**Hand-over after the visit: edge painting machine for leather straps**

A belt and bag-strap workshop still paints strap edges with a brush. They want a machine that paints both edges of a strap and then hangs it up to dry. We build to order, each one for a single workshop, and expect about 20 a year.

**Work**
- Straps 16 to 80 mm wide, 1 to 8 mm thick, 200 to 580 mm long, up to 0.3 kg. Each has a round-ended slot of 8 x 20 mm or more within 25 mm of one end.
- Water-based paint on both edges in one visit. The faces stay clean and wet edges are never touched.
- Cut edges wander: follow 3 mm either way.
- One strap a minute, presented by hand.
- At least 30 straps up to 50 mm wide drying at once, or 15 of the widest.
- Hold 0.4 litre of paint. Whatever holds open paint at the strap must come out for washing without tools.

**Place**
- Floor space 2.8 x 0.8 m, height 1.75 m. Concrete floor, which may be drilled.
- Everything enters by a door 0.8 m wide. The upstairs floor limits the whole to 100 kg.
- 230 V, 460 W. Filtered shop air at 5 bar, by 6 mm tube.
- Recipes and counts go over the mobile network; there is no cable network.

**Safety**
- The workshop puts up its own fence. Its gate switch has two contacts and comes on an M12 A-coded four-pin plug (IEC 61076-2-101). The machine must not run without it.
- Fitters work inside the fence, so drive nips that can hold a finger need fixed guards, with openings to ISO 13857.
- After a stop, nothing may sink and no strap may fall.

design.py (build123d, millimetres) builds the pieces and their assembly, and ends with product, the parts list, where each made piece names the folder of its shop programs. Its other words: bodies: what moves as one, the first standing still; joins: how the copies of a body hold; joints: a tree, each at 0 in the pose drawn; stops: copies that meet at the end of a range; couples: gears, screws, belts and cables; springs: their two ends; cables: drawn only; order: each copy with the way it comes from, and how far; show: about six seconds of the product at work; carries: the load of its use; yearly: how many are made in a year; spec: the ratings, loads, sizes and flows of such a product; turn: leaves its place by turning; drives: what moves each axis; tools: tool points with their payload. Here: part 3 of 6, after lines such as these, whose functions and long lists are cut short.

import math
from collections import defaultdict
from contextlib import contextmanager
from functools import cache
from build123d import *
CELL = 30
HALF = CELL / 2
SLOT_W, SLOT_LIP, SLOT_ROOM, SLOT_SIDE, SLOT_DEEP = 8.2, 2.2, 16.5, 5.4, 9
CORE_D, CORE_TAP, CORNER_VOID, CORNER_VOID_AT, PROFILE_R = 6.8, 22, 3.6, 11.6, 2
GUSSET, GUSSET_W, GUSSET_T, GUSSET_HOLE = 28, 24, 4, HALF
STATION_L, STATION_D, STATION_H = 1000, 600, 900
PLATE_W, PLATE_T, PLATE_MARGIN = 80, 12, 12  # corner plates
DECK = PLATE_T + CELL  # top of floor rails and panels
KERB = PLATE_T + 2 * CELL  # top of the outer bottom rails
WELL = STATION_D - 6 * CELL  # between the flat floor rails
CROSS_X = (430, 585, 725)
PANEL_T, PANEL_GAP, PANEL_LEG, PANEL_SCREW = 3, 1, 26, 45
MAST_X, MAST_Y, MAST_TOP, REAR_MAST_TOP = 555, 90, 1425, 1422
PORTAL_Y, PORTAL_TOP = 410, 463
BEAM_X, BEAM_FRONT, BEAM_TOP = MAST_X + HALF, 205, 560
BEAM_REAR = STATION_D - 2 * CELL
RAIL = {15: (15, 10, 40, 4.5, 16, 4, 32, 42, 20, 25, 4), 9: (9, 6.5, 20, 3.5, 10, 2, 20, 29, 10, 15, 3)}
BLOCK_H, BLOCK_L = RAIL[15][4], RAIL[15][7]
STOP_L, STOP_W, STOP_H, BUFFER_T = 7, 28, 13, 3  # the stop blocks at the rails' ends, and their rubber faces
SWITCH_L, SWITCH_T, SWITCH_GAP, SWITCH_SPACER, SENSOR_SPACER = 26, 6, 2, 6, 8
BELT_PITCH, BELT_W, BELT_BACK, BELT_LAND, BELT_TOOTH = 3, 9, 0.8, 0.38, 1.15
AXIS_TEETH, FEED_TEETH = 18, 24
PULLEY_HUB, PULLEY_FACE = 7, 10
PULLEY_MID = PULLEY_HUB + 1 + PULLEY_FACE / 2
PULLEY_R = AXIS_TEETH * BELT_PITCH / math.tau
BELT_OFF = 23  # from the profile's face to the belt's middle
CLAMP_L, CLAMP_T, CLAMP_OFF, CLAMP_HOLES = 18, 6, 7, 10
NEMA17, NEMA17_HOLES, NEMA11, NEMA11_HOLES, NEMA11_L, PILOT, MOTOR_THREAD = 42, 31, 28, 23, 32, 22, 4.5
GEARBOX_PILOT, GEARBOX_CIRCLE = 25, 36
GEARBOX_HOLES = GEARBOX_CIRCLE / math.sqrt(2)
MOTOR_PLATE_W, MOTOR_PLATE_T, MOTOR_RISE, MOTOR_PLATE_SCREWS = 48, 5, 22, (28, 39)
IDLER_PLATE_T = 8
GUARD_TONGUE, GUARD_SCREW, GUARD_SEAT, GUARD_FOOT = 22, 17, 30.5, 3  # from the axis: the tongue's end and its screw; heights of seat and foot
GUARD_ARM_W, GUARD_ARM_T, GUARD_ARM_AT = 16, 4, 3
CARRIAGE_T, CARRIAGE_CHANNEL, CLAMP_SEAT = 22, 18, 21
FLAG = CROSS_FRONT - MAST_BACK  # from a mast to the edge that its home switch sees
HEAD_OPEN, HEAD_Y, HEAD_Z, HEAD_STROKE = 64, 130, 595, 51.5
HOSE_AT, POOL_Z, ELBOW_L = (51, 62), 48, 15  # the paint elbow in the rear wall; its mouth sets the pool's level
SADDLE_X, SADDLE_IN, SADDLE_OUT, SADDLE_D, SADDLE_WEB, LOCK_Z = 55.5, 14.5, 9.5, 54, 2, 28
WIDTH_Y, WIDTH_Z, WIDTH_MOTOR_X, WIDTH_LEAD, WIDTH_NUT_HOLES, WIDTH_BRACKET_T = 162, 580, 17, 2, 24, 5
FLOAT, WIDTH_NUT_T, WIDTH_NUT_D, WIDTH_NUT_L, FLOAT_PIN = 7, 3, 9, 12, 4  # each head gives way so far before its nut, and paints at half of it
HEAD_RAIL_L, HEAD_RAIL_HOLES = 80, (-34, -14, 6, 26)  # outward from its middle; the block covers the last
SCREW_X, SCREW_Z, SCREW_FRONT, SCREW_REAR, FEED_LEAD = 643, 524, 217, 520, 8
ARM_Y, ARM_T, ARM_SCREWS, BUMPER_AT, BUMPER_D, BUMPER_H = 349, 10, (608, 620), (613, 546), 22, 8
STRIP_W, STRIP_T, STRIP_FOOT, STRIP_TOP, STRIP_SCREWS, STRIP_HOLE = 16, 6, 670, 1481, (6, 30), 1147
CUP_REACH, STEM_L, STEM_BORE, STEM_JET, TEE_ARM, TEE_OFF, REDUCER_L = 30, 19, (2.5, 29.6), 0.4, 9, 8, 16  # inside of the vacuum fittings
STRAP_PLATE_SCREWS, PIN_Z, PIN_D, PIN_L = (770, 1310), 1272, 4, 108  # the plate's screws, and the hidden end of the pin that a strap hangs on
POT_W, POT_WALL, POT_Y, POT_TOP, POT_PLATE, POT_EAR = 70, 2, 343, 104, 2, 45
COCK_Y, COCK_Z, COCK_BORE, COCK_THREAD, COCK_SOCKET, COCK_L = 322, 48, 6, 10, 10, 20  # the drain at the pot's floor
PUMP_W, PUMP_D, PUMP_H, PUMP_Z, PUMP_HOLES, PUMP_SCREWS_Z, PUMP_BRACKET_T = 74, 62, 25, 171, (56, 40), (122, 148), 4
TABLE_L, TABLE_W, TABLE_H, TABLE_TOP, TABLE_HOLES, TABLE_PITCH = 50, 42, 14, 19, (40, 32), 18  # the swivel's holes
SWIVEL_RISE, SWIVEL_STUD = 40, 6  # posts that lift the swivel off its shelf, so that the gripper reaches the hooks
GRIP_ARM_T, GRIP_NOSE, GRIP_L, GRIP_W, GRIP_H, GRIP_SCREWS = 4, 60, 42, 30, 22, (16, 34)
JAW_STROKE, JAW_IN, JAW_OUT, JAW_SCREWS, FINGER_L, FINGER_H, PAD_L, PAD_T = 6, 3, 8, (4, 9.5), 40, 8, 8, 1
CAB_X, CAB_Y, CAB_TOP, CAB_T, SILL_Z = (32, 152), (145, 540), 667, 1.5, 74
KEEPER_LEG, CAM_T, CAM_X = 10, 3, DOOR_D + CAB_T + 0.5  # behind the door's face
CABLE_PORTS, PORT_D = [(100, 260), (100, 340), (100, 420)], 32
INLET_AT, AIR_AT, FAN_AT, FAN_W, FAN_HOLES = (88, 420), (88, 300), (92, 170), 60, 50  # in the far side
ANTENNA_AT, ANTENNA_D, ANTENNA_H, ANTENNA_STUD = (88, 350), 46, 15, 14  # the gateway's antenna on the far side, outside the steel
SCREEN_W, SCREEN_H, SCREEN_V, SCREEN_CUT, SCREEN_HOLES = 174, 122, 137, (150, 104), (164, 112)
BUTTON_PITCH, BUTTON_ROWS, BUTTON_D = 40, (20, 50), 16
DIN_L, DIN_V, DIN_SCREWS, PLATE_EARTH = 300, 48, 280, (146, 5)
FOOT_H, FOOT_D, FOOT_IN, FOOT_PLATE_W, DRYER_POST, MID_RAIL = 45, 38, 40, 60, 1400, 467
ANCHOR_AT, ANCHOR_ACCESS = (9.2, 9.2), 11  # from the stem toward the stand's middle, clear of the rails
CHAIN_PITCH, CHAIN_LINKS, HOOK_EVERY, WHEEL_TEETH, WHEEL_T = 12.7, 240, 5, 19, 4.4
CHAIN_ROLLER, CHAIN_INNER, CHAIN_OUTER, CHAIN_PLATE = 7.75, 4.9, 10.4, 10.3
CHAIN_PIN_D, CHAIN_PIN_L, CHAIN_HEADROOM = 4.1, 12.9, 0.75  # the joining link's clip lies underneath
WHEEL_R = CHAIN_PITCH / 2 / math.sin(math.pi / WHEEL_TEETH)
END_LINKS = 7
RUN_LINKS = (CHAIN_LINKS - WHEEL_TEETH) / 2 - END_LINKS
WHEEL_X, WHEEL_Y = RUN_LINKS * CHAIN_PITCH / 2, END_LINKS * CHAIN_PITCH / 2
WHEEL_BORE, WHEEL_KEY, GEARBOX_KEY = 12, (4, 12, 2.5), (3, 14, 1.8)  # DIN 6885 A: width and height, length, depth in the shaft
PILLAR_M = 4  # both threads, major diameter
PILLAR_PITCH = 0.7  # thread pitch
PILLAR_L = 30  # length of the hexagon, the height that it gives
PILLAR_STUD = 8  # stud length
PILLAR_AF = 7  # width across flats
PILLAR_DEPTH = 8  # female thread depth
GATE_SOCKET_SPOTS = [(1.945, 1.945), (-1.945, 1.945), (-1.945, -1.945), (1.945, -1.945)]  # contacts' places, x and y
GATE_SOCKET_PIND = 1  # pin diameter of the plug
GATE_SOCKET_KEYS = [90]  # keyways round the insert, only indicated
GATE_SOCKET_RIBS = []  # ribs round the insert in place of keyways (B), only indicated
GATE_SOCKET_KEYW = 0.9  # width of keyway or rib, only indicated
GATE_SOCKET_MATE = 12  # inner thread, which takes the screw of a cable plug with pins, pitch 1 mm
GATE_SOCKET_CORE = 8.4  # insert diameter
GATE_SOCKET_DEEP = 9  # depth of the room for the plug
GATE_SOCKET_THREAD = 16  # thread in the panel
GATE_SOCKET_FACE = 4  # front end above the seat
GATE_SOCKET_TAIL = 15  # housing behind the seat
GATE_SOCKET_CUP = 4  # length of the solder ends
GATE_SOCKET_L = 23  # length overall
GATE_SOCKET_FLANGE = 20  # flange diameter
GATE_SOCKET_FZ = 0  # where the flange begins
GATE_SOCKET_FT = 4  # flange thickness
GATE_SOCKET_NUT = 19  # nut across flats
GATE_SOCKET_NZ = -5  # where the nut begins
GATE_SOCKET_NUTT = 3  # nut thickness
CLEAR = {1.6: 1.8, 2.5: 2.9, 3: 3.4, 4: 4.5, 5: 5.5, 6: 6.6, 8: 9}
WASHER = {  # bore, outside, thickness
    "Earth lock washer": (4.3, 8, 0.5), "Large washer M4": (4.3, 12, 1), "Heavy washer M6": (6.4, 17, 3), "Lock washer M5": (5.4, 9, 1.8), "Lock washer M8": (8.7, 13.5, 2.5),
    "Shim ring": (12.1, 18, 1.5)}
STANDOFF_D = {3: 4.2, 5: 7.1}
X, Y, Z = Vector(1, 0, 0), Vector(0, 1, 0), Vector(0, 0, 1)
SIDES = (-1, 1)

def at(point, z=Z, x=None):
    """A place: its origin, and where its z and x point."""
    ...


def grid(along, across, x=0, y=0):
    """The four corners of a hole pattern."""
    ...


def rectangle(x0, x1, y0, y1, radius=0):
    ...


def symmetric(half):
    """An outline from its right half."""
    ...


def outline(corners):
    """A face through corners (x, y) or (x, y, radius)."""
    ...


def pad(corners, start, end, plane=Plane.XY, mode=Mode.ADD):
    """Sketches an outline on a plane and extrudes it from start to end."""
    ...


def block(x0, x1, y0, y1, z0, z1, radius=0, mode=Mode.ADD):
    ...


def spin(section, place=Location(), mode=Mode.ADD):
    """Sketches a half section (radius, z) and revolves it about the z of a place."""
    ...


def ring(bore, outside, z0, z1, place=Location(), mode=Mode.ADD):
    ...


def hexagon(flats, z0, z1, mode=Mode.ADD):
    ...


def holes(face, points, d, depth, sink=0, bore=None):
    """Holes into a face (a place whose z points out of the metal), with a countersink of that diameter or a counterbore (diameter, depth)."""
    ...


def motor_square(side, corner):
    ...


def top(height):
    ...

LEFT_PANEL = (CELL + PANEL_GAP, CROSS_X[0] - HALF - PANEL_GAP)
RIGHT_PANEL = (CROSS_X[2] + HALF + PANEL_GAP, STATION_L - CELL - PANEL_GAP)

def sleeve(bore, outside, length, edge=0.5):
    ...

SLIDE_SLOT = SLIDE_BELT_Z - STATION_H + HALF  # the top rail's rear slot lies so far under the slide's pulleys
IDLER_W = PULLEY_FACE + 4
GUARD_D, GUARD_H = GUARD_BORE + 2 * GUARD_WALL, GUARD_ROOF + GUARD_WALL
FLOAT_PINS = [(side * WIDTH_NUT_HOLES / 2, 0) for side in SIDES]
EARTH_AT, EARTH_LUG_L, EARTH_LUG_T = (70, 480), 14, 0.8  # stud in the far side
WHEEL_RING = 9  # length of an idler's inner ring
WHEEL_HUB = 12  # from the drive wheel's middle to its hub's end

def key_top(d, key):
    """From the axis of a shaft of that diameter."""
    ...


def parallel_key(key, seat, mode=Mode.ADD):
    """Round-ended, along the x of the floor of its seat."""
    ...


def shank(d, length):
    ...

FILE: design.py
def make_standoff(d, length):
    with BuildPart() as standoff:
        ring(d, STANDOFF_D[d], 0, length)
    return standoff.part


def make_pillar_standoff():
    up, down = (Align.CENTER, Align.CENTER, Align.MIN), (Align.CENTER, Align.CENTER, Align.MAX)
    with BuildPart() as standoff:
        Cylinder(0.59 * PILLAR_AF, PILLAR_L, align=up)
        chamfer(standoff.edges().filter_by(GeomType.CIRCLE), 0.08 * PILLAR_AF)  # turned ends, which cut the hexagon's corners
        with BuildSketch():
            RegularPolygon(PILLAR_AF / 2, 6, major_radius=False, rotation=30)
        extrude(amount=PILLAR_L, mode=Mode.INTERSECT)
        with Locations((0, 0, PILLAR_L)):
            Cylinder(PILLAR_M / 2, PILLAR_DEPTH, align=down, mode=Mode.SUBTRACT)  # female thread, at its major diameter
        Cylinder(PILLAR_M / 2 - 0.65 * PILLAR_PITCH, 1.5 * PILLAR_PITCH, align=down)  # undercut
        with Locations((0, 0, -1.5 * PILLAR_PITCH)):
            Cylinder(PILLAR_M / 2, PILLAR_STUD - 1.5 * PILLAR_PITCH, align=down)  # stud
        chamfer(standoff.edges().group_by(Axis.Z)[0], 0.6 * PILLAR_PITCH)
    return standoff.part


def make_swivel_post():
    with BuildPart() as post:
        hexagon(5.5, 0, SWIVEL_RISE)
        spin([*shank(3, SWIVEL_STUD), (1.5, 0), (0, 0)])
        holes(top(SWIVEL_RISE), [(0, 0)], 3, 8)
    return post.part


def make_dowel(d, length):
    with BuildPart() as dowel:
        sleeve(0, d, length, d / 10)
    return dowel.part


def make_hanging_pin():
    with BuildPart() as pin:
        sleeve(0, PIN_D, PIN_L)
    return pin.part


def make_gusset():
    with BuildPart() as gusset:
        pad([(0, 0), (GUSSET, 0), (GUSSET, GUSSET_T + 1), (12, 12, 24), (GUSSET_T + 1, GUSSET), (0, GUSSET)], -GUSSET_W / 2, GUSSET_W / 2, Plane.XZ)
        block(GUSSET_T, GUSSET, 3 - GUSSET_W / 2, GUSSET_W / 2 - 3, GUSSET_T, GUSSET, mode=Mode.SUBTRACT)
        holes(top(GUSSET_T), [(GUSSET_HOLE, 0)], CLEAR[6], GUSSET_T)
        holes(at((GUSSET_T, 0, 0), X), [(0, GUSSET_HOLE)], CLEAR[6], GUSSET_T)
    return gusset.part


def make_end_cap():
    with BuildPart() as cap:
        block(-HALF, HALF, -HALF, HALF, 0, 2.5, PROFILE_R)
        spin([(0, 0), (0, -8), (2.8, -8), (CORE_D / 2 + 0.04, -7), (CORE_D / 2 + 0.04, 0)])
    return cap.part


def make_foot():
    with BuildPart() as foot:
        spin([(0, 3), (FOOT_D / 2, 3), (FOOT_D / 2, 11, 2), (8, 16), (4, 16), (4, 61), (3.3, 62), (0, 62)])
        hexagon(12, 16, 21)
        holes(top(16), [ANCHOR_AT], CLEAR[5], 16, bore=(9.6, 6))
    return foot.part


def make_foot_pad():
    with BuildPart() as rubber:
        ring(0, FOOT_D - 1, 0, 3)
        holes(top(3), [ANCHOR_AT], CLEAR[5], 3)
    return rubber.part


def make_bumper():
    with BuildPart() as bumper:
        spin([*shank(4, 8), (2, 0), (BUMPER_D / 2, 0), (BUMPER_D / 2, BUMPER_H, 1.5), (6, BUMPER_H), (6, 3), (0, 3)])
    return bumper.part


def race(inner, outer, width, play=0.0):
    mid = inner + (outer - inner) / 3 + play
    return [(mid, 0), (mid, 0.3 * width - play), (mid + 0.7, 0.3 * width - play), (mid + 0.7, 0.7 * width + play), (mid, 0.7 * width + play), (mid, width)]


def make_inner_ring(bore, outside, width):
    with BuildPart() as inner:
        spin([(bore / 2, 0), *race(bore / 2, outside / 2, width), (bore / 2, width)])
    return inner.part


def make_outer_ring(bore, outside, width, flange=0):
    with BuildPart() as outer:
        spin([(outside / 2, 0), *race(bore / 2, outside / 2, width, 0.03), (outside / 2, width)])
        if flange:
            ring(outside, flange, 0, (flange - outside) / 2)
    return outer.part


# ---------------------------------------------------------------- guides, belts, screws and chain


def rail_section(size, play=0.0):
    w, h = RAIL[size][0] / 2 + play, RAIL[size][1]
    return symmetric([(w, 0), (w, 0.45 * h), (w - 0.12 * h, 0.58 * h), (w - 0.12 * h, 0.68 * h), (w, 0.8 * h), (w, h + play)])


def rail_holes(size, length):
    if size == 9:
        return [(x, 0) for x in HEAD_RAIL_HOLES]
    pitch = RAIL[size][2]
    count = int((length - 14) // pitch) + 1
    return [((k - (count - 1) / 2) * pitch, 0) for k in range(count)]


def rail_length(travel):
    return travel[1] - travel[0] + BLOCK_L - 1


def make_rail(size, length):
    with BuildPart() as rail:
        pad(rail_section(size), -length / 2, length / 2, Plane.YZ)
        holes(top(RAIL[size][1]), rail_holes(size, length), 3.5, RAIL[size][1], bore=(6, RAIL[size][3]))
    return rail.part


def make_rail_block(size):
    high, low, width, length, along, across, deep = RAIL[size][4:]
    with BuildPart() as runner:
        block(-0.33 * length, 0.33 * length, -width / 2, width / 2, low, high)
        block(-length / 2, length / 2, 0.4 - width / 2, width / 2 - 0.4, low, high - 0.4)  # end caps with wipers
        pad(rail_section(size, 0.04), -length, length, Plane.YZ, Mode.SUBTRACT)
        holes(top(high), grid(along, across), 3, deep + 0.5)
    return runner.part

def pulley_rim(teeth, start):
    """Teeth and both flanges, from z = start; one groove lies on the y axis."""
    radius = teeth * BELT_PITCH / math.tau
    with BuildSketch(Plane.XY.offset(start + 1)) as sketch:
        Circle(radius - BELT_LAND)
        with PolarLocations(radius - BELT_LAND, teeth, 90):
            add(outline([(0.2, -1.2), (0.2, 1.2), (-1.25, 0.6), (-1.25, -0.6)]), mode=Mode.SUBTRACT)
    extrude(sketch.sketch, amount=PULLEY_FACE)
    for z in (start, start + 1 + PULLEY_FACE):
        ring(0, round(2 * radius + 4), z, z + 1)


def make_pulley(teeth, bore):
    with BuildPart() as pulley:
        ring(0, 16, 0, PULLEY_HUB)
        pulley_rim(teeth, PULLEY_HUB)
        ring(0, bore, 0, 2 * PULLEY_MID, mode=Mode.SUBTRACT)
        holes(at((0, 8, PULLEY_HUB / 2), Y), [(0, 0)], 3, 8)
    return pulley.part


def make_idler():
    with BuildPart() as idler:
        pulley_rim(AXIS_TEETH, 1)
        spin([(0, 0), *race(2.5, 7, IDLER_W, 0.03), (0, IDLER_W)], mode=Mode.SUBTRACT)
    return idler.part


def make_belt(teeth, centres):
    """Round two equal pulleys at x = 0 and x = centres."""
    radius = teeth * BELT_PITCH / math.tau

    def inside(s, depth):
        if s <= centres:
            return (s, radius - depth) if s >= 0 else ((radius - depth) * math.sin(s / radius), (radius - depth) * math.cos(s / radius))
        return centres + (radius - depth) * math.sin((s - centres) / radius), (radius - depth) * math.cos((s - centres) / radius)

    tooth = [(-1.05, BELT_LAND), (-0.55, BELT_LAND + BELT_TOOTH), (0.55, BELT_LAND + BELT_TOOTH), (1.05, BELT_LAND)]
    half = [inside(k * BELT_PITCH + s, depth) for k in range(centres // BELT_PITCH + teeth // 2) for s, depth in tooth]
    with BuildSketch() as back:
        with Locations((centres / 2, 0)):
            SlotCenterToCenter(centres, 2 * (radius + BELT_BACK))
    with BuildPart() as belt:
        section = Face(back.face().outer_wire(), [Wire.make_polygon(half + [(centres - x, -y) for x, y in half])])
        extrude(Pos(0, 0, -BELT_W / 2) * section, amount=BELT_W, dir=Z, clean=False)
    return belt.part


CLAMP_FACE = -BELT_BACK - BELT_LAND  # from the belt's back


def make_belt_clamp():
    with BuildPart() as clamp:
        block(-CLAMP_L / 2, CLAMP_L / 2, -5, CLAMP_OFF + 3.6, CLAMP_FACE - CLAMP_T, CLAMP_FACE)
        block(-CLAMP_L / 2, CLAMP_L / 2, CLAMP_OFF - 2.2, CLAMP_OFF + 3.6, CLAMP_FACE, 0)
        for x in range(-9, 10, BELT_PITCH):
            pad([(x - 1.1, CLAMP_FACE), (x - 0.6, CLAMP_FACE - 1.2), (x + 0.6, CLAMP_FACE - 1.2), (x + 1.1, CLAMP_FACE)], -4.7, 5, Plane.XZ, Mode.SUBTRACT)
        holes(top(0), [(side * CLAMP_HOLES / 2, CLAMP_OFF) for side in SIDES], 3, 2 * CLAMP_T)
    return clamp.part


SCREW_L = SCREW_REAR - SCREW_FRONT


def make_feed_screw():
    with BuildPart() as screw:
        spin([(0, -6), (2, -6), (2.5, -5.5), (2.5, 0), (4, 0), (4, SCREW_L), (2.5, SCREW_L), (2.5, SCREW_L + 5.5), (2, SCREW_L + 6), (0, SCREW_L + 6)])
        block(-4, 4, 3.5, 5, 2, 10, mode=Mode.SUBTRACT)
    return screw.part


def make_feed_nut():
    with BuildPart() as nut:
        spin([(4.03, -10), (5.1, -10), (5.1, 0), (11, 0), (11, 3.5), (4.03, 3.5)])
        holes(top(3.5), [(0, side * 8) for side in SIDES], CLEAR[3], 3.5)
    return nut.part


def make_width_nut():
    with BuildPart() as nut:
        block(-15.5, 15.5, -5.5, 5.5, 0, WIDTH_NUT_T, 4)
        ring(0, WIDTH_NUT_D, -WIDTH_NUT_L, 0)
        holes(top(WIDTH_NUT_T), [(0, 0)], 5.06, WIDTH_NUT_T + WIDTH_NUT_L)
        holes(top(WIDTH_NUT_T), FLOAT_PINS, FLOAT_PIN + 0.2, WIDTH_NUT_T)
    return nut.part


WHEELS = [(1, -1), (1, 1), (-1, 1), (-1, -1)]  # in the chain's order, from the front run on
DRIVEN = 2


def wheel_start(k):
    """The link at which the chain runs onto wheel k."""
    return (k // 2 + 1) * RUN_LINKS + (k + 1) // 2 * END_LINKS + k * WHEEL_TEETH / 4


def chain_pin(link):
    """The place of a pin, with x pointing out of the loop."""
    k = next(k for k in range(4) if link <= wheel_start(k) + WHEEL_TEETH / 4)
    past = link - wheel_start(k)
    angle = 90 * (k - 1) + max(past, 0) * 360 / WHEEL_TEETH
    return Pos(WHEELS[k][0] * WHEEL_X, WHEELS[k][1] * WHEEL_Y) * Rot(0, 0, angle) * Pos(WHEEL_R, min(past, 0) * CHAIN_PITCH)


HOOK_LINKS = range(0, CHAIN_LINKS, HOOK_EVERY)
LOADING_LINK, COUNTED_LINK = HOOK_LINKS[-3], HOOK_LINKS[-5]  # at rest one hook faces the gripper on the drive wheel, and one stands under the sensor
STUD_END = -CHAIN_OUTER / 2 - 7


@cache
def chain_link(outer, studs):
    """An outer link has both pins; studs says which of them are extended."""
    step, face = (CHAIN_OUTER + CHAIN_INNER) / 4, CHAIN_OUTER / 2
    end, edge = (CHAIN_PITCH + CHAIN_PLATE) / 2, CHAIN_PLATE / 2
    plate = symmetric([(end - 3, -edge), (end, 3 - edge), (end, edge - 3), (end - 3, edge)])
    with BuildPart() as link:
        for z0, z1 in ((step, face), (-face, -step)) if outer else ((CHAIN_INNER / 2, step), (-step, -CHAIN_INNER / 2)):
            pad(plate, z0, z1)
        for side, stud in zip(SIDES, studs):
            pin = Pos(side * CHAIN_PITCH / 2, 0)
            if outer:
                ring(0, CHAIN_PIN_D, face, CHAIN_PIN_L / 2, pin)
                ring(0, *((3, STUD_END) if stud else (CHAIN_PIN_D, -CHAIN_PIN_L / 2)), -face, pin)
            else:
                ring(0, CHAIN_ROLLER, -CHAIN_INNER / 2, CHAIN_INNER / 2, pin)
    return link.part


def make_chain():
    pins = [chain_pin(k).position for k in range(CHAIN_LINKS + 1)]
    links = [at((a + b) / 2, Z, b - a) * chain_link(k % 2, (k % HOOK_EVERY == 0, (k + 1) % HOOK_EVERY == 0)) for k, (a, b) in enumerate(zip(pins, pins[1:]))]
    with BuildPart() as chain:
        add(links, clean=False)
    return chain.part


def sprocket_plate():
    seat = CHAIN_ROLLER / 2 + 0.05
    with BuildSketch() as sketch:
        Circle(WHEEL_R + 2.8)
        with PolarLocations(WHEEL_R, WHEEL_TEETH):
            add(outline([(-2 * seat, 0, seat), (4, -(4 + 2 * seat) / math.sqrt(3)), (4, (4 + 2 * seat) / math.sqrt(3))]), mode=Mode.SUBTRACT)
        with PolarLocations(22, 6):
            Circle(7.5, mode=Mode.SUBTRACT)
    extrude(sketch.sketch, amount=WHEEL_T / 2, both=True)


def make_idler_wheel():
    with BuildPart() as wheel:
        sprocket_plate()
        ring(0, 26, -3.5, 3.5)
        spin([(0, 0), *race(4, 13, WHEEL_RING, 0.03), (0, WHEEL_RING)], top(-WHEEL_RING / 2), Mode.SUBTRACT)
    return wheel.part


def wheel_phase(k):
    return 90 * (k - 1) + (-wheel_start(k) % 1) * 360 / WHEEL_TEETH


def make_drive_wheel():
    with BuildPart() as wheel:
        sprocket_plate()
        ring(0, 24, -WHEEL_HUB, 0)
        holes(top(WHEEL_HUB), [(0, 0)], WHEEL_BORE, 2 * WHEEL_HUB)
        block(0, key_top(WHEEL_BORE, WHEEL_KEY) + 0.3, -WHEEL_KEY[0] / 2, WHEEL_KEY[0] / 2, -WHEEL_HUB, WHEEL_HUB, mode=Mode.SUBTRACT)
    return wheel.part


# ---------------------------------------------------------------- motors and air units

GEARBOX_L, SHAFT_L, SOCKET_H, SOCKET_AT = 26, 24, 5, 4.5


def rotor(d, length, play=0.0):
    """The part of a motor's shaft that lies within its case."""
    return [(d / 2 + play, 2), (d / 2 + play, play - 9), (9 + play, play - 9), (9 + play, 9 - play - length), (2.5 + play, 9 - play - length), (2.5 + play, -length), (0, -length)]


def make_motor(length, geared=False, ways=4, side=NEMA17, pitch=NEMA17_HOLES, screw=3):
    """A stepper behind its flange, z = 0; the length takes in gearbox, encoder and brake."""
    front, edge, socket = -GEARBOX_L * geared, side / 2, 0.75 * ways + 2
    with BuildPart() as motor:
        for z0, z1, corner in ((front - 9, front, side / 12), (9 - length, front - 9, side / 6), (-length, 9 - length, side / 10)):
            pad(motor_square(side, corner), z0, z1)
        if geared:
            spin([(0, 0), (edge, 0), (edge, -8), (edge - 1, -8), (edge - 1, front), (0, front)])
        ring(0, GEARBOX_PILOT if geared else PILOT, 0, 2)
        block(-socket, socket, -edge - SOCKET_H, -edge, 0.5 - length, 2 * SOCKET_AT - 0.5 - length)  # keyed two-row socket, Micro-Fit 3.0: 5 A a way, 0.05 to 0.5 mm2
        block(1 - socket, socket - 1, -edge - SOCKET_H, -edge - 1, 1.2 - length, 2 * SOCKET_AT - 1.2 - length, mode=Mode.SUBTRACT)
        spin([(0, 2), *rotor(8 if geared else 5, length, 0.04)], mode=Mode.SUBTRACT)
        holes(top(0), grid(*[GEARBOX_HOLES if geared else pitch] * 2), screw, MOTOR_THREAD)
        holes(at((0, 0, -length), -Z), grid(pitch, pitch), screw, MOTOR_THREAD)
        holes(at((0, 0, -length), -Z), [(0, 0)], 10, 1)
    return motor.part


def make_chain_motor():
    plain = make_motor(*MOTORS["Chain"][:3])
    with BuildPart() as motor:
        add(plain)
        pad(motor_square(MOTOR_PLATE_W, 3), -GEARBOX_L - 15, -GEARBOX_L - 9)  # the gearbox's input flange
    return motor.part


def make_motor_shaft(length, geared=False, keyed=False):
    d = 8 if geared else 5
    with BuildPart() as shaft:
        spin([(0, SHAFT_L), (d / 2 - 0.4, SHAFT_L), (d / 2, SHAFT_L - 0.4), *rotor(d, length)])
        if keyed:
            parallel_key(GEARBOX_KEY, at((0, d / 2 - GEARBOX_KEY[2], SHAFT_L / 2), Y, Z))
        else:
            block(-d, d, d / 2 - 0.5, d, 5, SHAFT_L, mode=Mode.SUBTRACT)
    return shaft.part


def make_width_screw():
    reach = HEAD_OPEN + SADDLE_X + SADDLE_OUT + FLOAT + WIDTH_NUT_T + 1
    with BuildPart() as screw:
        ring(0, 5, WIDTH_MOTOR_X - reach, WIDTH_MOTOR_X + reach)
        spin([(0, 2), *rotor(5, NEMA11_L)])
    return screw.part


def make_roller_gearbox():
    with BuildPart() as gearbox:
        block(-6, 6, -5, 5, -9, 0, 0.8)
        ring(0, 4, 0, 0.8)
        spin([(0, 0.8), (1.53, 0.8), (1.53, -3.97), (2.53, -3.97), (2.53, -6.03), (0, -6.03)], mode=Mode.SUBTRACT)
        holes(top(0), [(side * 4.5, 0) for side in SIDES], 1.6, 2.6)
    return gearbox.part


def make_roller_motor():
    with BuildPart() as can:
        block(-6, 6, -5, 5, -24, -9, 3.5)
    return can.part


def make_roller_motor_shaft():
    with BuildPart() as shaft:
        spin([(0, 10), (1.5, 10), (1.5, -4), (2.5, -4), (2.5, -6), (0, -6)])
        block(-2, 2, 1, 2, 2, 10, mode=Mode.SUBTRACT)
    return shaft.part


def spigot(play=0.0):
    return [(0, 3 - play), (12 + play, 3 - play), (12 + play, 9 + play), (9 + play, 9 + play), (9 + play, TABLE_H + 0.5)]


def make_swivel_body():
    with BuildPart() as case:
        block(-TABLE_L / 2, TABLE_L / 2, -TABLE_W / 2, TABLE_W / 2, 0, TABLE_H, 1.5)
        spin([*spigot(0.04), (0, TABLE_H + 0.5)], mode=Mode.SUBTRACT)
        holes(top(TABLE_H), grid(*TABLE_HOLES), CLEAR[3], TABLE_H, bore=(6, 3))
        block(-TABLE_L / 2, 4 - TABLE_L / 2, -4, 4, TABLE_H / 2 - 3.3, TABLE_H / 2 + 3.3, mode=Mode.SUBTRACT)  # keyed four-way socket, Micro-Fit 3.0
    return case.part


def make_swivel_table():
    with BuildPart() as table:
        spin([*spigot(), (15, TABLE_H + 0.5), (15, TABLE_TOP), (0, TABLE_TOP)])
        holes(top(TABLE_TOP), [(side * TABLE_PITCH / 2, 0) for side in SIDES], 3, 4.4)
    return table.part


def make_gripper():
    """Its nose lies on x = 0, with a guide pocket for each jaw."""
    with BuildPart() as case:
        block(-GRIP_L, 0, -GRIP_W / 2, GRIP_W / 2, -GRIP_H / 2, GRIP_H / 2, 1)
        for side in SIDES:
            span = sorted((side * JAW_IN, side * (JAW_OUT + JAW_STROKE)))
            block(-3, 0, *span, -4.04, 4.04, mode=Mode.SUBTRACT)
            block(-8.04, -2.96, *span, -7.04, 7.04, mode=Mode.SUBTRACT)
            block(-GRIP_L, -10, *sorted((side * 12.5, side * 15)), -1.5, 1.5, mode=Mode.SUBTRACT)  # groove for the jaw switch
        holes(top(GRIP_H / 2), [(-x, 0) for x in GRIP_SCREWS], CLEAR[3], GRIP_H, bore=(6, 6))
    return case.part


def make_jaw():
    with BuildPart() as jaw:
        block(-3, 13, JAW_IN, JAW_OUT, -4, 4)
        block(-8, -3, JAW_IN, JAW_OUT, -7, 7)
        holes(at((0, JAW_OUT, 0), Y), [(x, 0) for x in JAW_SCREWS], 2.5, JAW_OUT)
    return jaw.part


def make_suction_cup():
    tall = CUP_REACH - STRIP_T / 2 - STEM_L
    with BuildPart() as cup:
        spin([(2, 0), (4, 0), (4, tall - 3.5), (6, tall - 0.4), (5.6, tall), (2, tall - 3)])
    return cup.part


def make_cup_tee():
    with BuildPart() as tee:
        hexagon(9, 0, 5)
        ring(0, 9, 5, 12)
        ring(0, 8, -TEE_ARM, TEE_ARM, at((0, 0, TEE_OFF), Y))
        ring(0, 4.1, -TEE_ARM, TEE_ARM, at((0, 0, TEE_OFF), Y), Mode.SUBTRACT)
        holes(at((0, 0, 0), -Z), [(0, 0)], 2, 8, bore=(5, 5.5))
    return tee.part


def make_tee_plug():
    with BuildPart() as plug:
        spin([(0, -6), (2.05, -6), (2.05, 0), (3, 0), (3, 2), (0, 2)])
    return plug.part


def make_tube_reducer():
    with BuildPart() as reducer:
        spin([(1.4, 6), (2.05, 6), (2.05, 0), (5, -2), (5, -REDUCER_L), (3.05, -REDUCER_L), (3.05, -4), (1.4, -4)])
    return reducer.part


def make_drain_socket():
    with BuildPart() as socket:
        ring(COCK_THREAD, COCK_THREAD + 4, 0, COCK_SOCKET)
    return socket.part


COCK_PLUG = at((0, 0, COCK_L / 2), Y)


def cock_plug(play=0.0):
    return [(0, -4.5 - play), (5 + play, -4.5 - play), (5 + play, 4.5 + play), (3 + play, 4.5 + play), (3 + play, 9), (0, 9)]


def make_drain_cock():
    with BuildPart() as cock:
        hexagon(14, 0, COCK_L)
        ring(0, COCK_THREAD, -7, COCK_L + 10)
        ring(0, COCK_BORE, -7, COCK_L + 10, mode=Mode.SUBTRACT)
        spin(cock_plug(0.03), COCK_PLUG, Mode.SUBTRACT)
    return cock.part


def make_drain_lever():
    with BuildPart() as lever:
        spin(cock_plug(), COCK_PLUG)
        pad(rectangle(-4, 18, -4, 4, 3), 9, 12, Plane(COCK_PLUG))
        ring(0, COCK_BORE, -6, 6, at((0, 0, COCK_L / 2), X), Mode.SUBTRACT)
    return lever.part


def make_paint_elbow():
    """Its barrel passes through a wall along z; its mouth points along y."""
    mouth = at((0, 0, -6.5), Y)
    with BuildPart() as elbow:
        spin([(0, -10.5), (4, -10.5), (4, -2), (5.5, -2), (5.5, 0), (4, 0), (4, ELBOW_L), (0, ELBOW_L)])
        ring(0, 6, 0, HOSE_AT[1] - POOL_Z, mouth)
        ring(0, 2.5, 0, HOSE_AT[1] - POOL_Z, mouth, Mode.SUBTRACT)
        ring(0, 4.1, -8, ELBOW_L, mode=Mode.SUBTRACT)
    return elbow.part


def make_pump():
    with BuildPart() as motor:
        block(-PUMP_W / 2, PUMP_W / 2, -PUMP_D / 2, PUMP_D / 2, 0, PUMP_H, 2)
        holes(top(PUMP_H), grid(*PUMP_HOLES), CLEAR[4], PUMP_H, bore=(8, 9))
        holes(at((0, 0, 0), -Z), [(0, 0)], 10, 10)
    return motor.part


def make_pump_column():
    lid, foot = POT_TOP - PUMP_Z, DECK + POT_PLATE + 3 - PUMP_Z
    with BuildPart() as column:
        spin([(0, 8), (5, 8), (5, lid + 8), (9, lid + 8), (9, lid + 3.5), (18, lid + 3.5), (18, lid + 0.5), (5, lid + 0.5), (5, foot + 14), (14, foot + 12), (14, foot), (0, foot)])
    return column.part


# ---------------------------------------------------------------- electrics and cabinet fittings


def make_home_switch():
    """It senses toward +x, from its face at x = 0."""
    with BuildPart() as switch:
        block(-SWITCH_L, 0, -6, 6, 0, SWITCH_T, 1)
        block(-24, -9, -1.7, 1.7, 0, SWITCH_T, 1.7, Mode.SUBTRACT)
    return switch.part


def make_distance_sleeve(length, outside=12):
    with BuildPart() as spacer:
        ring(3.2, outside, 0, length)
    return spacer.part


def ears(size):
    return [(0, side * (size[1] / 2 + 6)) for side in SIDES]


def make_module(size):
    """A cased unit with cooling ribs, a row of terminals along its lower edge and two ears."""
    width, height, depth = size
    with BuildPart() as module:
        block(-width / 2, width / 2, -height / 2, height / 2, 0, depth)
        block(-width / 2, width / 2, -height / 2, 14 - height / 2, depth - 12, depth, mode=Mode.SUBTRACT)
        block(-9, 9, -height / 2 - 12, height / 2 + 12, 0, 2, 2)
        with BuildSketch(Plane.XY.offset(depth)):
            with Locations((0, 7)):
                with GridLocations(0, 8, 1, int(height // 12)):
                    Rectangle(width - 10, 3)
        extrude(amount=-1.5, mode=Mode.SUBTRACT)
        holes(top(2), ears(size), CLEAR[4], 2)
    return module.part


def make_din_rail():
    with BuildPart() as rail:  # EN 60715, 35 x 7.5
        pad(symmetric([(13.5, 0), (13.5, 6.5), (17.5, 6.5), (17.5, 7.5), (12.5, 7.5), (12.5, 1)]), -DIN_L / 2, DIN_L / 2, Plane.YZ)
        holes(top(1), [(side * DIN_SCREWS / 2, 0) for side in SIDES], CLEAR[4], 1)
    return rail.part


def make_din_unit(width):
    with BuildPart() as unit:
        pad(symmetric([(17.5, 7.5), (17.5, 6.5), (15.5, 6.5), (15.5, 3), (42, 3), (42, 48), (22.5, 48), (22.5, 66)]), -width / 2, width / 2, Plane.YZ)
    return unit.part


def make_inlet():
    with BuildPart() as inlet:
        block(-24, 24, -29, 29, 0, 3, 6)
        block(-13.7, 13.7, -23.7, 23.7, -40, 0, 1)
        block(-12, 12, -22, -4, -14, 3, 3, Mode.SUBTRACT)  # IEC 60320 C14
        block(-10, 10, 8, 21, 3, 6, 1)
        holes(top(3), [(side * 20, 0) for side in SIDES], CLEAR[3], 3)
    return inlet.part


def make_fan():
    with BuildPart() as fan:
        block(-FAN_W / 2, FAN_W / 2, -FAN_W / 2, FAN_W / 2, 0, 15, 4)
        ring(26, FAN_W - 3, 0, 15, mode=Mode.SUBTRACT)
        with PolarLocations(21, 7):
            with Locations(Location((0, 0, 7.5), (50, 0, 0))):
                Box(17, 14, 1)
        holes(top(15), grid(FAN_HOLES, FAN_HOLES), CLEAR[4], 15)
    return fan.part


def make_air_inlet():
    with BuildPart() as union:
        hexagon(15, 0, 4)
        ring(0, 12, -16, 12)
        ring(0, 6, -16, 12, mode=Mode.SUBTRACT)
    return union.part


def make_antenna():
    with BuildPart() as antenna:
        spin([(0, 0), (ANTENNA_D / 2, 0), (ANTENNA_D / 2, ANTENNA_H, 6), (0, ANTENNA_H)])
        ring(0, 12, -ANTENNA_STUD, 0)  # M12 x 1; the lead comes out through it
    return antenna.part


def make_gate_socket_shell():
    with BuildPart() as shell:
        with Locations((0, 0, -GATE_SOCKET_TAIL)):
            Cylinder(GATE_SOCKET_THREAD / 2, GATE_SOCKET_TAIL + GATE_SOCKET_FACE, align=(Align.CENTER, Align.CENTER, Align.MIN))
        with Locations((0, 0, GATE_SOCKET_FZ)):
            Cylinder(GATE_SOCKET_FLANGE / 2, GATE_SOCKET_FT, align=(Align.CENTER, Align.CENTER, Align.MIN))
        chamfer(shell.faces().sort_by(Axis.Z)[-1].edges(), 0.4)
        Cylinder(GATE_SOCKET_MATE / 2, 3 * GATE_SOCKET_L, mode=Mode.SUBTRACT)
    return shell.part


def make_gate_socket_insert():
    with BuildPart() as insert:
        with Locations((0, 0, -GATE_SOCKET_TAIL)):
            Cylinder(GATE_SOCKET_MATE / 2 - 0.03, GATE_SOCKET_TAIL + GATE_SOCKET_FACE - GATE_SOCKET_DEEP, align=(Align.CENTER, Align.CENTER, Align.MIN))
            Cylinder(GATE_SOCKET_CORE / 2, GATE_SOCKET_TAIL + GATE_SOCKET_FACE - 0.5, align=(Align.CENTER, Align.CENTER, Align.MIN))
        for turn in GATE_SOCKET_KEYS:  # keyways of the coding
            with Locations(Location((0, 0, GATE_SOCKET_FACE), (0, 0, turn)) * Location((GATE_SOCKET_CORE / 2, 0, 0))):
                Box(0.7, GATE_SOCKET_KEYW, 2 * GATE_SOCKET_DEEP, mode=Mode.SUBTRACT)
        for turn in GATE_SOCKET_RIBS:  # coding B has a rib instead, so that no A plug enters
            with Locations(Location((0, 0, GATE_SOCKET_FACE - 0.5 - GATE_SOCKET_DEEP / 2), (0, 0, turn)) * Location((GATE_SOCKET_CORE / 2, 0, 0))):
                Box(1.2, GATE_SOCKET_KEYW, GATE_SOCKET_DEEP)
        with Locations(*GATE_SOCKET_SPOTS):
            Cylinder(GATE_SOCKET_PIND / 2 + 0.23, 3 * GATE_SOCKET_L, mode=Mode.SUBTRACT)
    return insert.part


def make_gate_socket_contacts():
    with BuildPart() as contacts:
        with BuildSketch(Plane.XY.offset(-GATE_SOCKET_TAIL - GATE_SOCKET_CUP)):
            with Locations(*GATE_SOCKET_SPOTS):
                Circle(GATE_SOCKET_PIND / 2 + 0.2)
        extrude(amount=GATE_SOCKET_L - 0.8)
        for z, depth in ((GATE_SOCKET_FACE - 0.8, -GATE_SOCKET_DEEP), (-GATE_SOCKET_TAIL - GATE_SOCKET_CUP, GATE_SOCKET_CUP - 0.8)):  # for the plug's pins, and for the solder
            with BuildSketch(Plane.XY.offset(z)):
                with Locations(*GATE_SOCKET_SPOTS):
                    Circle(GATE_SOCKET_PIND / 2 + 0.02)
            extrude(amount=depth, mode=Mode.SUBTRACT)
    return contacts.part


def make_gate_socket_nut():
    with BuildPart() as nut:
        with BuildSketch(Plane.XY.offset(GATE_SOCKET_NZ)):
            RegularPolygon(GATE_SOCKET_NUT / 2, 6, major_radius=False)
            Circle(GATE_SOCKET_THREAD / 2 + 0.04, mode=Mode.SUBTRACT)
        extrude(amount=GATE_SOCKET_NUTT)
    return nut.part


def make_ring_nut(d):
    with BuildPart() as nut:
        hexagon(d + 3, 0, 3)
        ring(0, d, 0, 3, mode=Mode.SUBTRACT)
    return nut.part


def make_cable_gland():
    with BuildPart() as gland:
        hexagon(PORT_D + 4, 0, 6)
        spin([(0, -8), (PORT_D / 2, -8), (PORT_D / 2, 6), (17, 6), (17, 16, 3), (0, 16)])
        ring(0, 23, -8, 16, mode=Mode.SUBTRACT)
    return gland.part


def make_grommet(hole):
    r = hole / 2
    with BuildPart() as grommet:
        spin([(r - 2, 2), (r + 2, 2), (r + 2, 0), (r, 0), (r, -CAB_T), (r + 1.5, -CAB_T), (r - 0.5, -CAB_T - 2), (r - 2, -CAB_T - 2)])
    return grommet.part


def button_barrel():
    spin([(0, -26), (6.5, -26), (6.5, -12), (BUTTON_D / 2, -12), (BUTTON_D / 2, 0), (9, 0), (9, 2.5), (8, 3.5), (0, 3.5)])


def make_push_button():
    with BuildPart() as button:
        button_barrel()
        holes(top(3.5), [(0, 0)], 12, 4)
    return button.part


def make_button_cap():
    with BuildPart() as cap:
        spin([(0, -0.5), (6, -0.5), (6, 6, 1), (0, 6)])
    return cap.part


def make_selector():
    with BuildPart() as switch:
        button_barrel()
        ring(0, 13, 3.5, 5)
        block(-2, 2, -6.2, 6.2, 5, 11, 1)
    return switch.part


def make_stop_button():
    with BuildPart() as button:
        button_barrel()
        spin([(0, 3.5), (6, 3.5), (6, 8), (13, 8), (13, 15, 4), (0, 15)])
    return button.part


def make_touch_screen():
    with BuildPart() as screen:
        block(-SCREEN_W / 2, SCREEN_W / 2, -SCREEN_H / 2, SCREEN_H / 2, 0, 6, 3)
        block(0.5 - SCREEN_CUT[0] / 2, SCREEN_CUT[0] / 2 - 0.5, 0.5 - SCREEN_CUT[1] / 2, SCREEN_CUT[1] / 2 - 0.5, -28, 0, 2)
        block(-76, 76, -52, 52, 5, 6, 2, Mode.SUBTRACT)
        holes(at((0, 0, 0), -Z), grid(*SCREEN_HOLES), 3, 5)
    return screen.part


def make_screen_keypad():
    with BuildPart() as keypad:
        block(-76, 76, -52, 52, 5, 5.8, 2)
        block(-60, 60, -30, 38, 5, 6, mode=Mode.SUBTRACT)
        for side in SIDES:
            block(side * 48 - 14, side * 48 + 14, 42, 48, 5, 6, 1, Mode.SUBTRACT)  # windows for the status lamps
        with BuildSketch(Plane.XY.offset(5.8)):
            with Locations((0, -41)):
                with GridLocations(17, 0, 8, 1):
                    Rectangle(12, 10)
        extrude(amount=0.6)
    return keypad.part


def make_screen_glass():
    with BuildPart() as glass:
        block(-60, 60, -30, 38, 5, 5.6)
    return glass.part


def make_latch_boss():
    with BuildPart() as boss:
        spin([(6.05, 0.2 - CAM_X), (10, 0.2 - CAM_X), (10, 0), (28, 0), (28, 20, 1.5), (6.05, 20)])
        block(-2, 13, -2, 13, 7.95, 13.05, mode=Mode.SUBTRACT)  # stops the spindle after a quarter turn
        holes(at((0, 0, 0), -Z), [(0, side * 19) for side in SIDES], 4, 8)
    return boss.part


def make_latch_handle():
    with BuildPart() as handle:
        with BuildSketch(Plane.XY.offset(21)):
            Circle(17)
            with Locations((-68, 0)):
                Circle(7)
            Polygon((-2.5, -16.8), (-2.5, 16.8), (-69, 6.9), (-69, -6.9), align=None)
        extrude(amount=15)
        ring(0, 12, -CAM_X, 21)
        block(0, 12, -2, 2, 8, 13)
        block(-4, 4, -4, 4, -CAM_X - 2.8, -CAM_X)
        holes(at((0, 0, -CAM_X - 2.8), -Z), [(0, 0)], 6, 11)
    return handle.part


# ---------------------------------------------------------------- putting it together: each call places copies and notes their step

PLACES, BODIES, JOINS, ORDER, SUPPLIES = defaultdict(list), defaultdict(list), [], [], {}
BENCHES, RIDING = [ORDER], ["frame"]
SCREW_KINDS = {"Cap": "ISO4762", "Button": "ISO7380", "Sunk": "ISO10642", "Set": "ISO4026"}  # set screws, and screws on motors and moving links, get thread locker


def way(place, direction=Z):
    """A direction of a place, in the product's frame."""
    return (place * Pos(direction)).position - place.position


def triple(vector):
    return [round(v, 4) + 0.0 for v in Vector(vector)]


@contextmanager
def riding(body):
    RIDING.append(body)
    yield
    RIDING.pop()


@contextmanager
def aside(name, come=None, travel=40, **words):
    """What is put within is built on the bench, and then goes in as one."""
    BENCHES.append([])
    yield
    steps = BENCHES.pop()
    BENCHES[-1].append({"group": name, "steps": steps})
    step(["@" + name], come, travel, **words)


def copy(name, place, body=None):
    PLACES[name].append(place)
    BODIES[body or RIDING[-1]].append(f"{name}-{len(PLACES[name])}")
    return f"{name}-{len(PLACES[name])}"


def step(copies, come=None, travel=40, **words):
    BENCHES[-1].append({"put": copies, **({"from": triple(come), "travel": travel} if come else {}), **words})
    return copies


def put(name, place, come=None, travel=40, **words):
    return step([copy(name, place)], come, travel, **words)[0]


def join(copies, other, how):
    JOINS.extend([one, other, how] for one in copies)


def standard(name, sold_as, face, points=((0, 0),), travel=15, come=None):
    SUPPLIES[name] = {"bought": sold_as}
    return step([copy(name, face * Pos(*p)) for p in points], come or way(face), travel)


def screws(kind, d, length, face, points=((0, 0),), travel=0):
    return standard(f"{kind} screw M{d}x{length}", f"{SCREW_KINDS[kind]} M{d}x{length}", face, points, travel or length + 2)


def nuts(d, face, points=((0, 0),), travel=15):
    return standard(f"Nut M{d}", f"ISO4032 M{d}", face, points, travel)


def washer(name, face):
    """Lays a washer on a face, and gives the face on top of it."""
    put(name, face, way(face), 10)
    return face * top(WASHER[name][2])


def circlip(d, shaft, place, come):
    join([put(f"Circlip {d}", place, come, 8)], shaft, "snap")


def clinch_nuts(d, sheet, face, points=((0, 0),)):
    join(standard(f"Clinch nut M{d}", f"CLINCH M{d}", face, points, 6), sheet, "press")


def set_screw(d, length, place, flat, z):
    """Along the y of a place, onto a shaft's flat."""
    screws("Set", d, length, place * at((0, flat + length, z), Y))


def hammer_nuts(d, face, points=((0, 0),), travel=10, slid=0):
    """Dropped into the slot that runs along the face's x and turned a quarter, or slid so far along that x from its open end."""
    for p in points:
        place = face * Pos(*p, -SLOT_LIP)
        if slid:
            put(f"Hammer nut M{d}", place, way(face, X * -slid).normalized(), abs(slid))
        else:
            put(f"Hammer nut M{d}", place, way(face), travel, turn={"at": triple(place.position), "axis": triple(way(face)), "angle": 90})


def bar(name, start, along, wide, length=0, first=(), last=(), come=None, travel=40):
    """A profile with button screws in the cores (given by their x) at its ends; their heads slide into the next profile's slot."""
    place = at(start, along, wide)
    put(name, place, come, travel)
    for cores, end in ((first, at((0, 0, -SLOT_LIP), -Z)), (last, top(length + SLOT_LIP))):
        if cores:
            screws("Button", 8, 20, place * end, [(x, 0) for x in cores])


def slid_bar(name, start, along, wide, length, first, last, come, travel):
    with aside(f"{name.lower()} {len(PLACES[name]) + 1}", come, travel):
        bar(name, start, along, wide, length, first, last)


def gusset(corner, a, b, tapped=False, across=False):
    """In the corner between a face along a and a face along b; the first may be a tapped plate, or have its slot across."""
    faces = [at(Vector(corner) + a * GUSSET_HOLE, b, a.cross(b) if across else a), at(Vector(corner) + b * GUSSET_HOLE, a, b)]
    for face in faces[tapped:]:
        hammer_nuts(6, face)
    put("Gusset", at(corner, b, a), (a + b).normalized(), 20)
    for face, length in zip(faces, (10 if tapped else 12, 12)):
        screws("Button", 6, length, face * top(GUSSET_T), travel=40)


def frame_earth(face):
    """The hammer nut's teeth bite through the anodising."""
    hammer_nuts(4, face)
    seat = washer("Large washer M4", face)
    put("Earth lug", seat, way(face), 10)
    screws("Button", 4, 8, seat * top(EARTH_LUG_T))


def earth_stud(inside):
    """Through a sheet, whose paint is masked off there."""
    standard("Earth stud", "ISO7380 M4x10", inside * at((0, 0, -CAB_T), -Z))
    seat = washer("Earth lock washer", inside)
    put("Earth lug", seat, way(inside), 15)
    nuts(4, seat * top(EARTH_LUG_T))


def corner_plate(corner, sx, sy, foot=False):
    place, reach = at(corner, -Z, Y * sy if sx == sy else X * sx), (FOOT_PLATE_W if foot else PLATE_W) - PLATE_MARGIN
    hammer_nuts(6, place, [(reach, HALF)])
    hammer_nuts(6, place * Pos(HALF, reach) * Rot(0, 0, 90))
    put("Foot plate" if foot else "Corner plate", place, -Z, 20)
    screws("Sunk", 6, 20, place * top(PLATE_T), [(HALF, reach), (reach, HALF)])
    if foot:
        screws("Sunk", 8, 30, place * top(PLATE_T), [(HALF, HALF)])


BOTH = (-HALF, HALF)
STOPS, SPRINGS = [], []


def stop(joint, value, one, other):
    STOPS.append({"joint": joint, "at": value, "between": [one, other]})


def spring(name, seat, sizes, other, come):
    """Stands on a seat of this body, and presses on the other body."""
    SPRINGS.append({"copy": put(name, seat, come, 35), "from": [RIDING[-1], triple(seat.position)], "to": [other, triple((seat * top(sizes[-1])).position)]})

def guide(axis, face, travel, every, ends=(0, 1), slid=0):
    """A ball rail along the x of a face, its block at the origin, and buffers at the ends of its travel."""
    name, middle = axis.capitalize(), face * Pos(sum(travel) / 2, 0)
    row = rail_holes(15, rail_length(travel))
    free = [p for p in row if abs(p[0] + sum(travel) / 2) > BLOCK_L / 2 + 3]
    points = free[:-1:every] + free[-1:]
    buffers = {end: face * Pos(travel[end] + SIDES[end] * ((BLOCK_L + STOP_L) / 2 + BUFFER_T), 0) for end in ends}
    for place in buffers.values():
        hammer_nuts(4, place, slid=slid)
    hammer_nuts(3, middle, points)
    runner = step([copy(f"{name} rail", middle), copy(f"{name} block", face, axis)], way(face), 20)[1]
    screws("Cap", 3, 12, middle * top(RAIL[15][1] - RAIL[15][3]), points, 30)
    for end, place in buffers.items():
        front = place * at((-SIDES[end] * STOP_L / 2, 0, STOP_H / 2), X * -SIDES[end])
        with aside(f"{axis} stop {end + 1}", way(face), 15):
            holder, rubber = put("Stop block", place), put("Buffer", front, way(front), 10)
        join([rubber], holder, "glue")
        stop(axis, travel[end], runner, rubber)
        screws("Button", 4, 20, place * top(STOP_H))


def home_switch(face, reach, name="Home switch", spacer="Switch spacer", height=SWITCH_SPACER):
    """On the slot along the face's x; it senses toward the face's y."""
    hammer_nuts(3, face)
    put(spacer, face, way(face), 15)
    put(name, face * Pos(0, reach, height) * Rot(0, 0, 90), way(face), 15)
    screws("Cap", 3, 20, face * top(height + SWITCH_T))


TO_BLOCK = CELL - RAIL[15][6] / 2 - SWITCH_GAP  # for a switch in the next slot, which sees the block's steel side


def motor(name, place, body, come, socket=0):
    step([copy(f"{name} motor", place * Rot(0, 0, socket)), copy(f"{name} motor shaft", place, body)], come)


def pulley(teeth, bore, place, body, travel=25):
    with riding(body):
        name = put(f"Pulley {teeth} bore {bore}", place, way(place), travel)
        set_screw(3, 4, place, bore / 2 - 0.5, PULLEY_HUB / 2)
    return name


BELTS = {}


def belt_drive(axis, face, centres, bore, plate_screws, short=False):
    """Motor, pulleys and belt over a profile's face; the motor's axis is the face's z, and the belt runs along its x."""
    name, far = axis.capitalize(), face * Pos(centres, 0)
    upright = at(face.position, way(face), -X)
    pitch = GEARBOX_HOLES if bore == 8 else NEMA17_HOLES
    hammer_nuts(5, face, plate_screws[::-1], slid=50)
    with aside(f"{axis} drive", Z if not short else X, 90):
        put(f"{name} motor plate", upright)
        motor(name, face, f"{axis} pulley", -way(face))
        screws("Cap", 3, 8, face * top(MOTOR_PLATE_T), grid(pitch, pitch))
        driver = pulley(AXIS_TEETH, bore, face * top(BELT_OFF - PULLEY_MID), f"{axis} pulley")
    screws("Cap", 5, 12, face * top(MOTOR_PLATE_T), plate_screws, 120)
    if short:
        ends = [(side * 17, -SLIDE_SLOT) for side in SIDES]
        hammer_nuts(5, far, ends)
        put("Idler plate", far, way(face))
        screws("Button", 5, 16, far * top(IDLER_PLATE_T), ends)
        put("Short idler spacer", far * top(IDLER_PLATE_T), way(face))
    else:
        put("Idler spacer", far, way(face))
    seat = far * top(BELT_OFF - IDLER_W / 2)
    idler = step([copy("Idler sleeve", seat), copy("Idler", seat, f"{axis} idler")], way(face), 20)[1]
    screws("Cap", 5, 30 if short else 40, washer("Lock washer M5", seat * top(IDLER_W)))
    belt = put(f"{name} belt", face * top(BELT_OFF), in_place="wound")  # laid over both pulleys while the idler is slack
    BELTS[axis] = {"on": RIDING[-1], "pulley": driver, "idler": idler, "belt": belt, "at": (face.position, far.position)}


def guard_screw(face, length=12):
    """Bears on plastic through a large washer."""
    screws("Button", 4, length, washer("Large washer M4", face))


def belt_guards(axis, flange, centres):
    """Pushed on over the belt once it is tensioned."""
    put(f"{axis.capitalize()} pulley guard", flange, way(flange), GUARD_H)
    screws("Button", 3, 30, flange * Pos(GUARD_SCREW, 0, GUARD_SEAT))
    idler = flange * Pos(centres, 0) * Rot(0, 0, 180)
    slot = idler * at((GUARD_ARM_AT, HALF, -HALF), Y)
    hammer_nuts(4, slot)
    put("Idler guard", idler, way(idler), 2 * CELL)
    guard_screw(slot * top(GUARD_ARM_T))


def upright_axis(axis, x, y, z, travel, head, centres, bore, every, home):
    """Rail, belt and carriage on the rear face of a mast; gives the place of the motor's flange."""
    flange = at((x, y, head + MOTOR_RISE), Y, -Z)
    hammer_nuts(5, flange, [(centres, 0)])  # the idler's nut, while it has room to turn; those of the stop blocks slide down after it
    guide(axis, at((x, y, z), Y, Z), travel, every, slid=-centres)
    home_switch(at((x + HALF, y - HALF, z + home), X, -Z), HALF + FLAG - SWITCH_GAP)  # sees the plate on top of the carriage
    belt_drive(axis, flange, centres, bore, [(s, 0) for s in MOTOR_PLATE_SCREWS])
    face = at((x, y, z), Y, -X)
    with riding(axis):
        clamp = face * at((-PULLEY_R - BELT_BACK, 0, BELT_OFF), -X, -Y)
        BELTS[axis]["clamp"] = put("Belt clamp", clamp, Y, 20)
        put(f"{axis.capitalize()} carriage", face * top(BLOCK_H), Y, 25)
        screws("Cap", 3, 25, face * top(BLOCK_H + CARRIAGE_T), grid(RAIL[15][9], RAIL[15][8]))
        screws("Cap", 3, 20, clamp * top(CLAMP_SEAT - PULLEY_R - BELT_BACK), [(side * CLAMP_HOLES / 2, CLAMP_OFF) for side in SIDES])
    return flange


def fit_station_frame():
    length, post = STATION_L - 2 * CELL, STATION_H - CELL - PLATE_T
    bar("Floor rail", (CELL, 2 * CELL, DECK - HALF), X, Y, length, [-HALF], [-HALF])
    for x in CROSS_X:
        with aside(f"cross rail at {x}", X, STATION_L - x + CELL):
            place = at((x, 3 * CELL, DECK - HALF), Y, Z)
            put("Cross rail", place)
            if x != CROSS_X[1]:
                slid_bar("Portal post", (x, PORTAL_Y, DECK), Z, Y, PORTAL_TOP - CELL - DECK, BOTH, BOTH, Y, 140)
            screws("Button", 8, 20, place * at((0, 0, -SLOT_LIP), -Z))
            screws("Button", 8, 20, place * top(WELL + SLOT_LIP))
    slid_bar("Floor rail", (CELL, STATION_D - 2 * CELL, DECK - HALF), X, Y, length, [HALF], [HALF], X, 720)
    slid_bar("Front mast", (MAST_X, MAST_Y, DECK), Z, Y, 0, [-HALF], (), X, 450)
    for name, (x0, x1) in (("Left panel", LEFT_PANEL), ("Right panel", RIGHT_PANEL)):
        faces = [at((0, STATION_D / 2 + side * WELL / 2, DECK - HALF), Y * -side) for side in SIDES]
        points = [(x0 + PANEL_SCREW, 0), (x1 - PANEL_SCREW, 0)]
        for face in faces:
            hammer_nuts(5, face, points)
        put(name, Location((x0, STATION_D / 2, DECK)), Z)
        for face in faces:
            screws("Button", 5, 10, face * top(PANEL_T), points)
    for y in (HALF, STATION_D - HALF):
        slid_bar("Bottom rail", (CELL, y, DECK), X, Z, length, [-HALF], [-HALF], Z, 70)
    bar("Portal beam", (CROSS_X[0] - HALF, PORTAL_Y, PORTAL_TOP - HALF), X, Y, come=X, travel=330)
    with aside("feed beam", X, 450):
        bar("Feed beam", (BEAM_X, BEAM_FRONT, BEAM_TOP - HALF), Y, X, BEAM_REAR - BEAM_FRONT, (), [-HALF])
        slid_bar("Beam prop", (BEAM_X, PORTAL_Y - HALF, PORTAL_TOP), Z, X, BEAM_TOP - CELL - PORTAL_TOP, BOTH, BOTH, -Y, 210)
        slid_bar("Rear mast post", (MAST_X, STATION_D - CELL, KERB), Z, Y, STATION_H - CELL - KERB, [HALF], BOTH, -Z, 350)
    for x in (HALF, STATION_L - HALF):
        slid_bar("End rail", (x, 2 * CELL, DECK), Y, Z, STATION_D - 4 * CELL, [HALF], [HALF], Z, 70)
        for y in (CELL, STATION_D - CELL):
            slid_bar("Corner post", (x, y, PLATE_T), Z, Y, post, (), BOTH, Z, 70)
    for y in (CELL, STATION_D - CELL):
        bar("Top rail", (0, y, STATION_H - HALF), X, Y, come=X, travel=STATION_L + 10)
    for x, y in grid(STATION_L, STATION_D):
        corner_plate((STATION_L / 2 + x, STATION_D / 2 + y, PLATE_T), -math.copysign(1, x), -math.copysign(1, y))
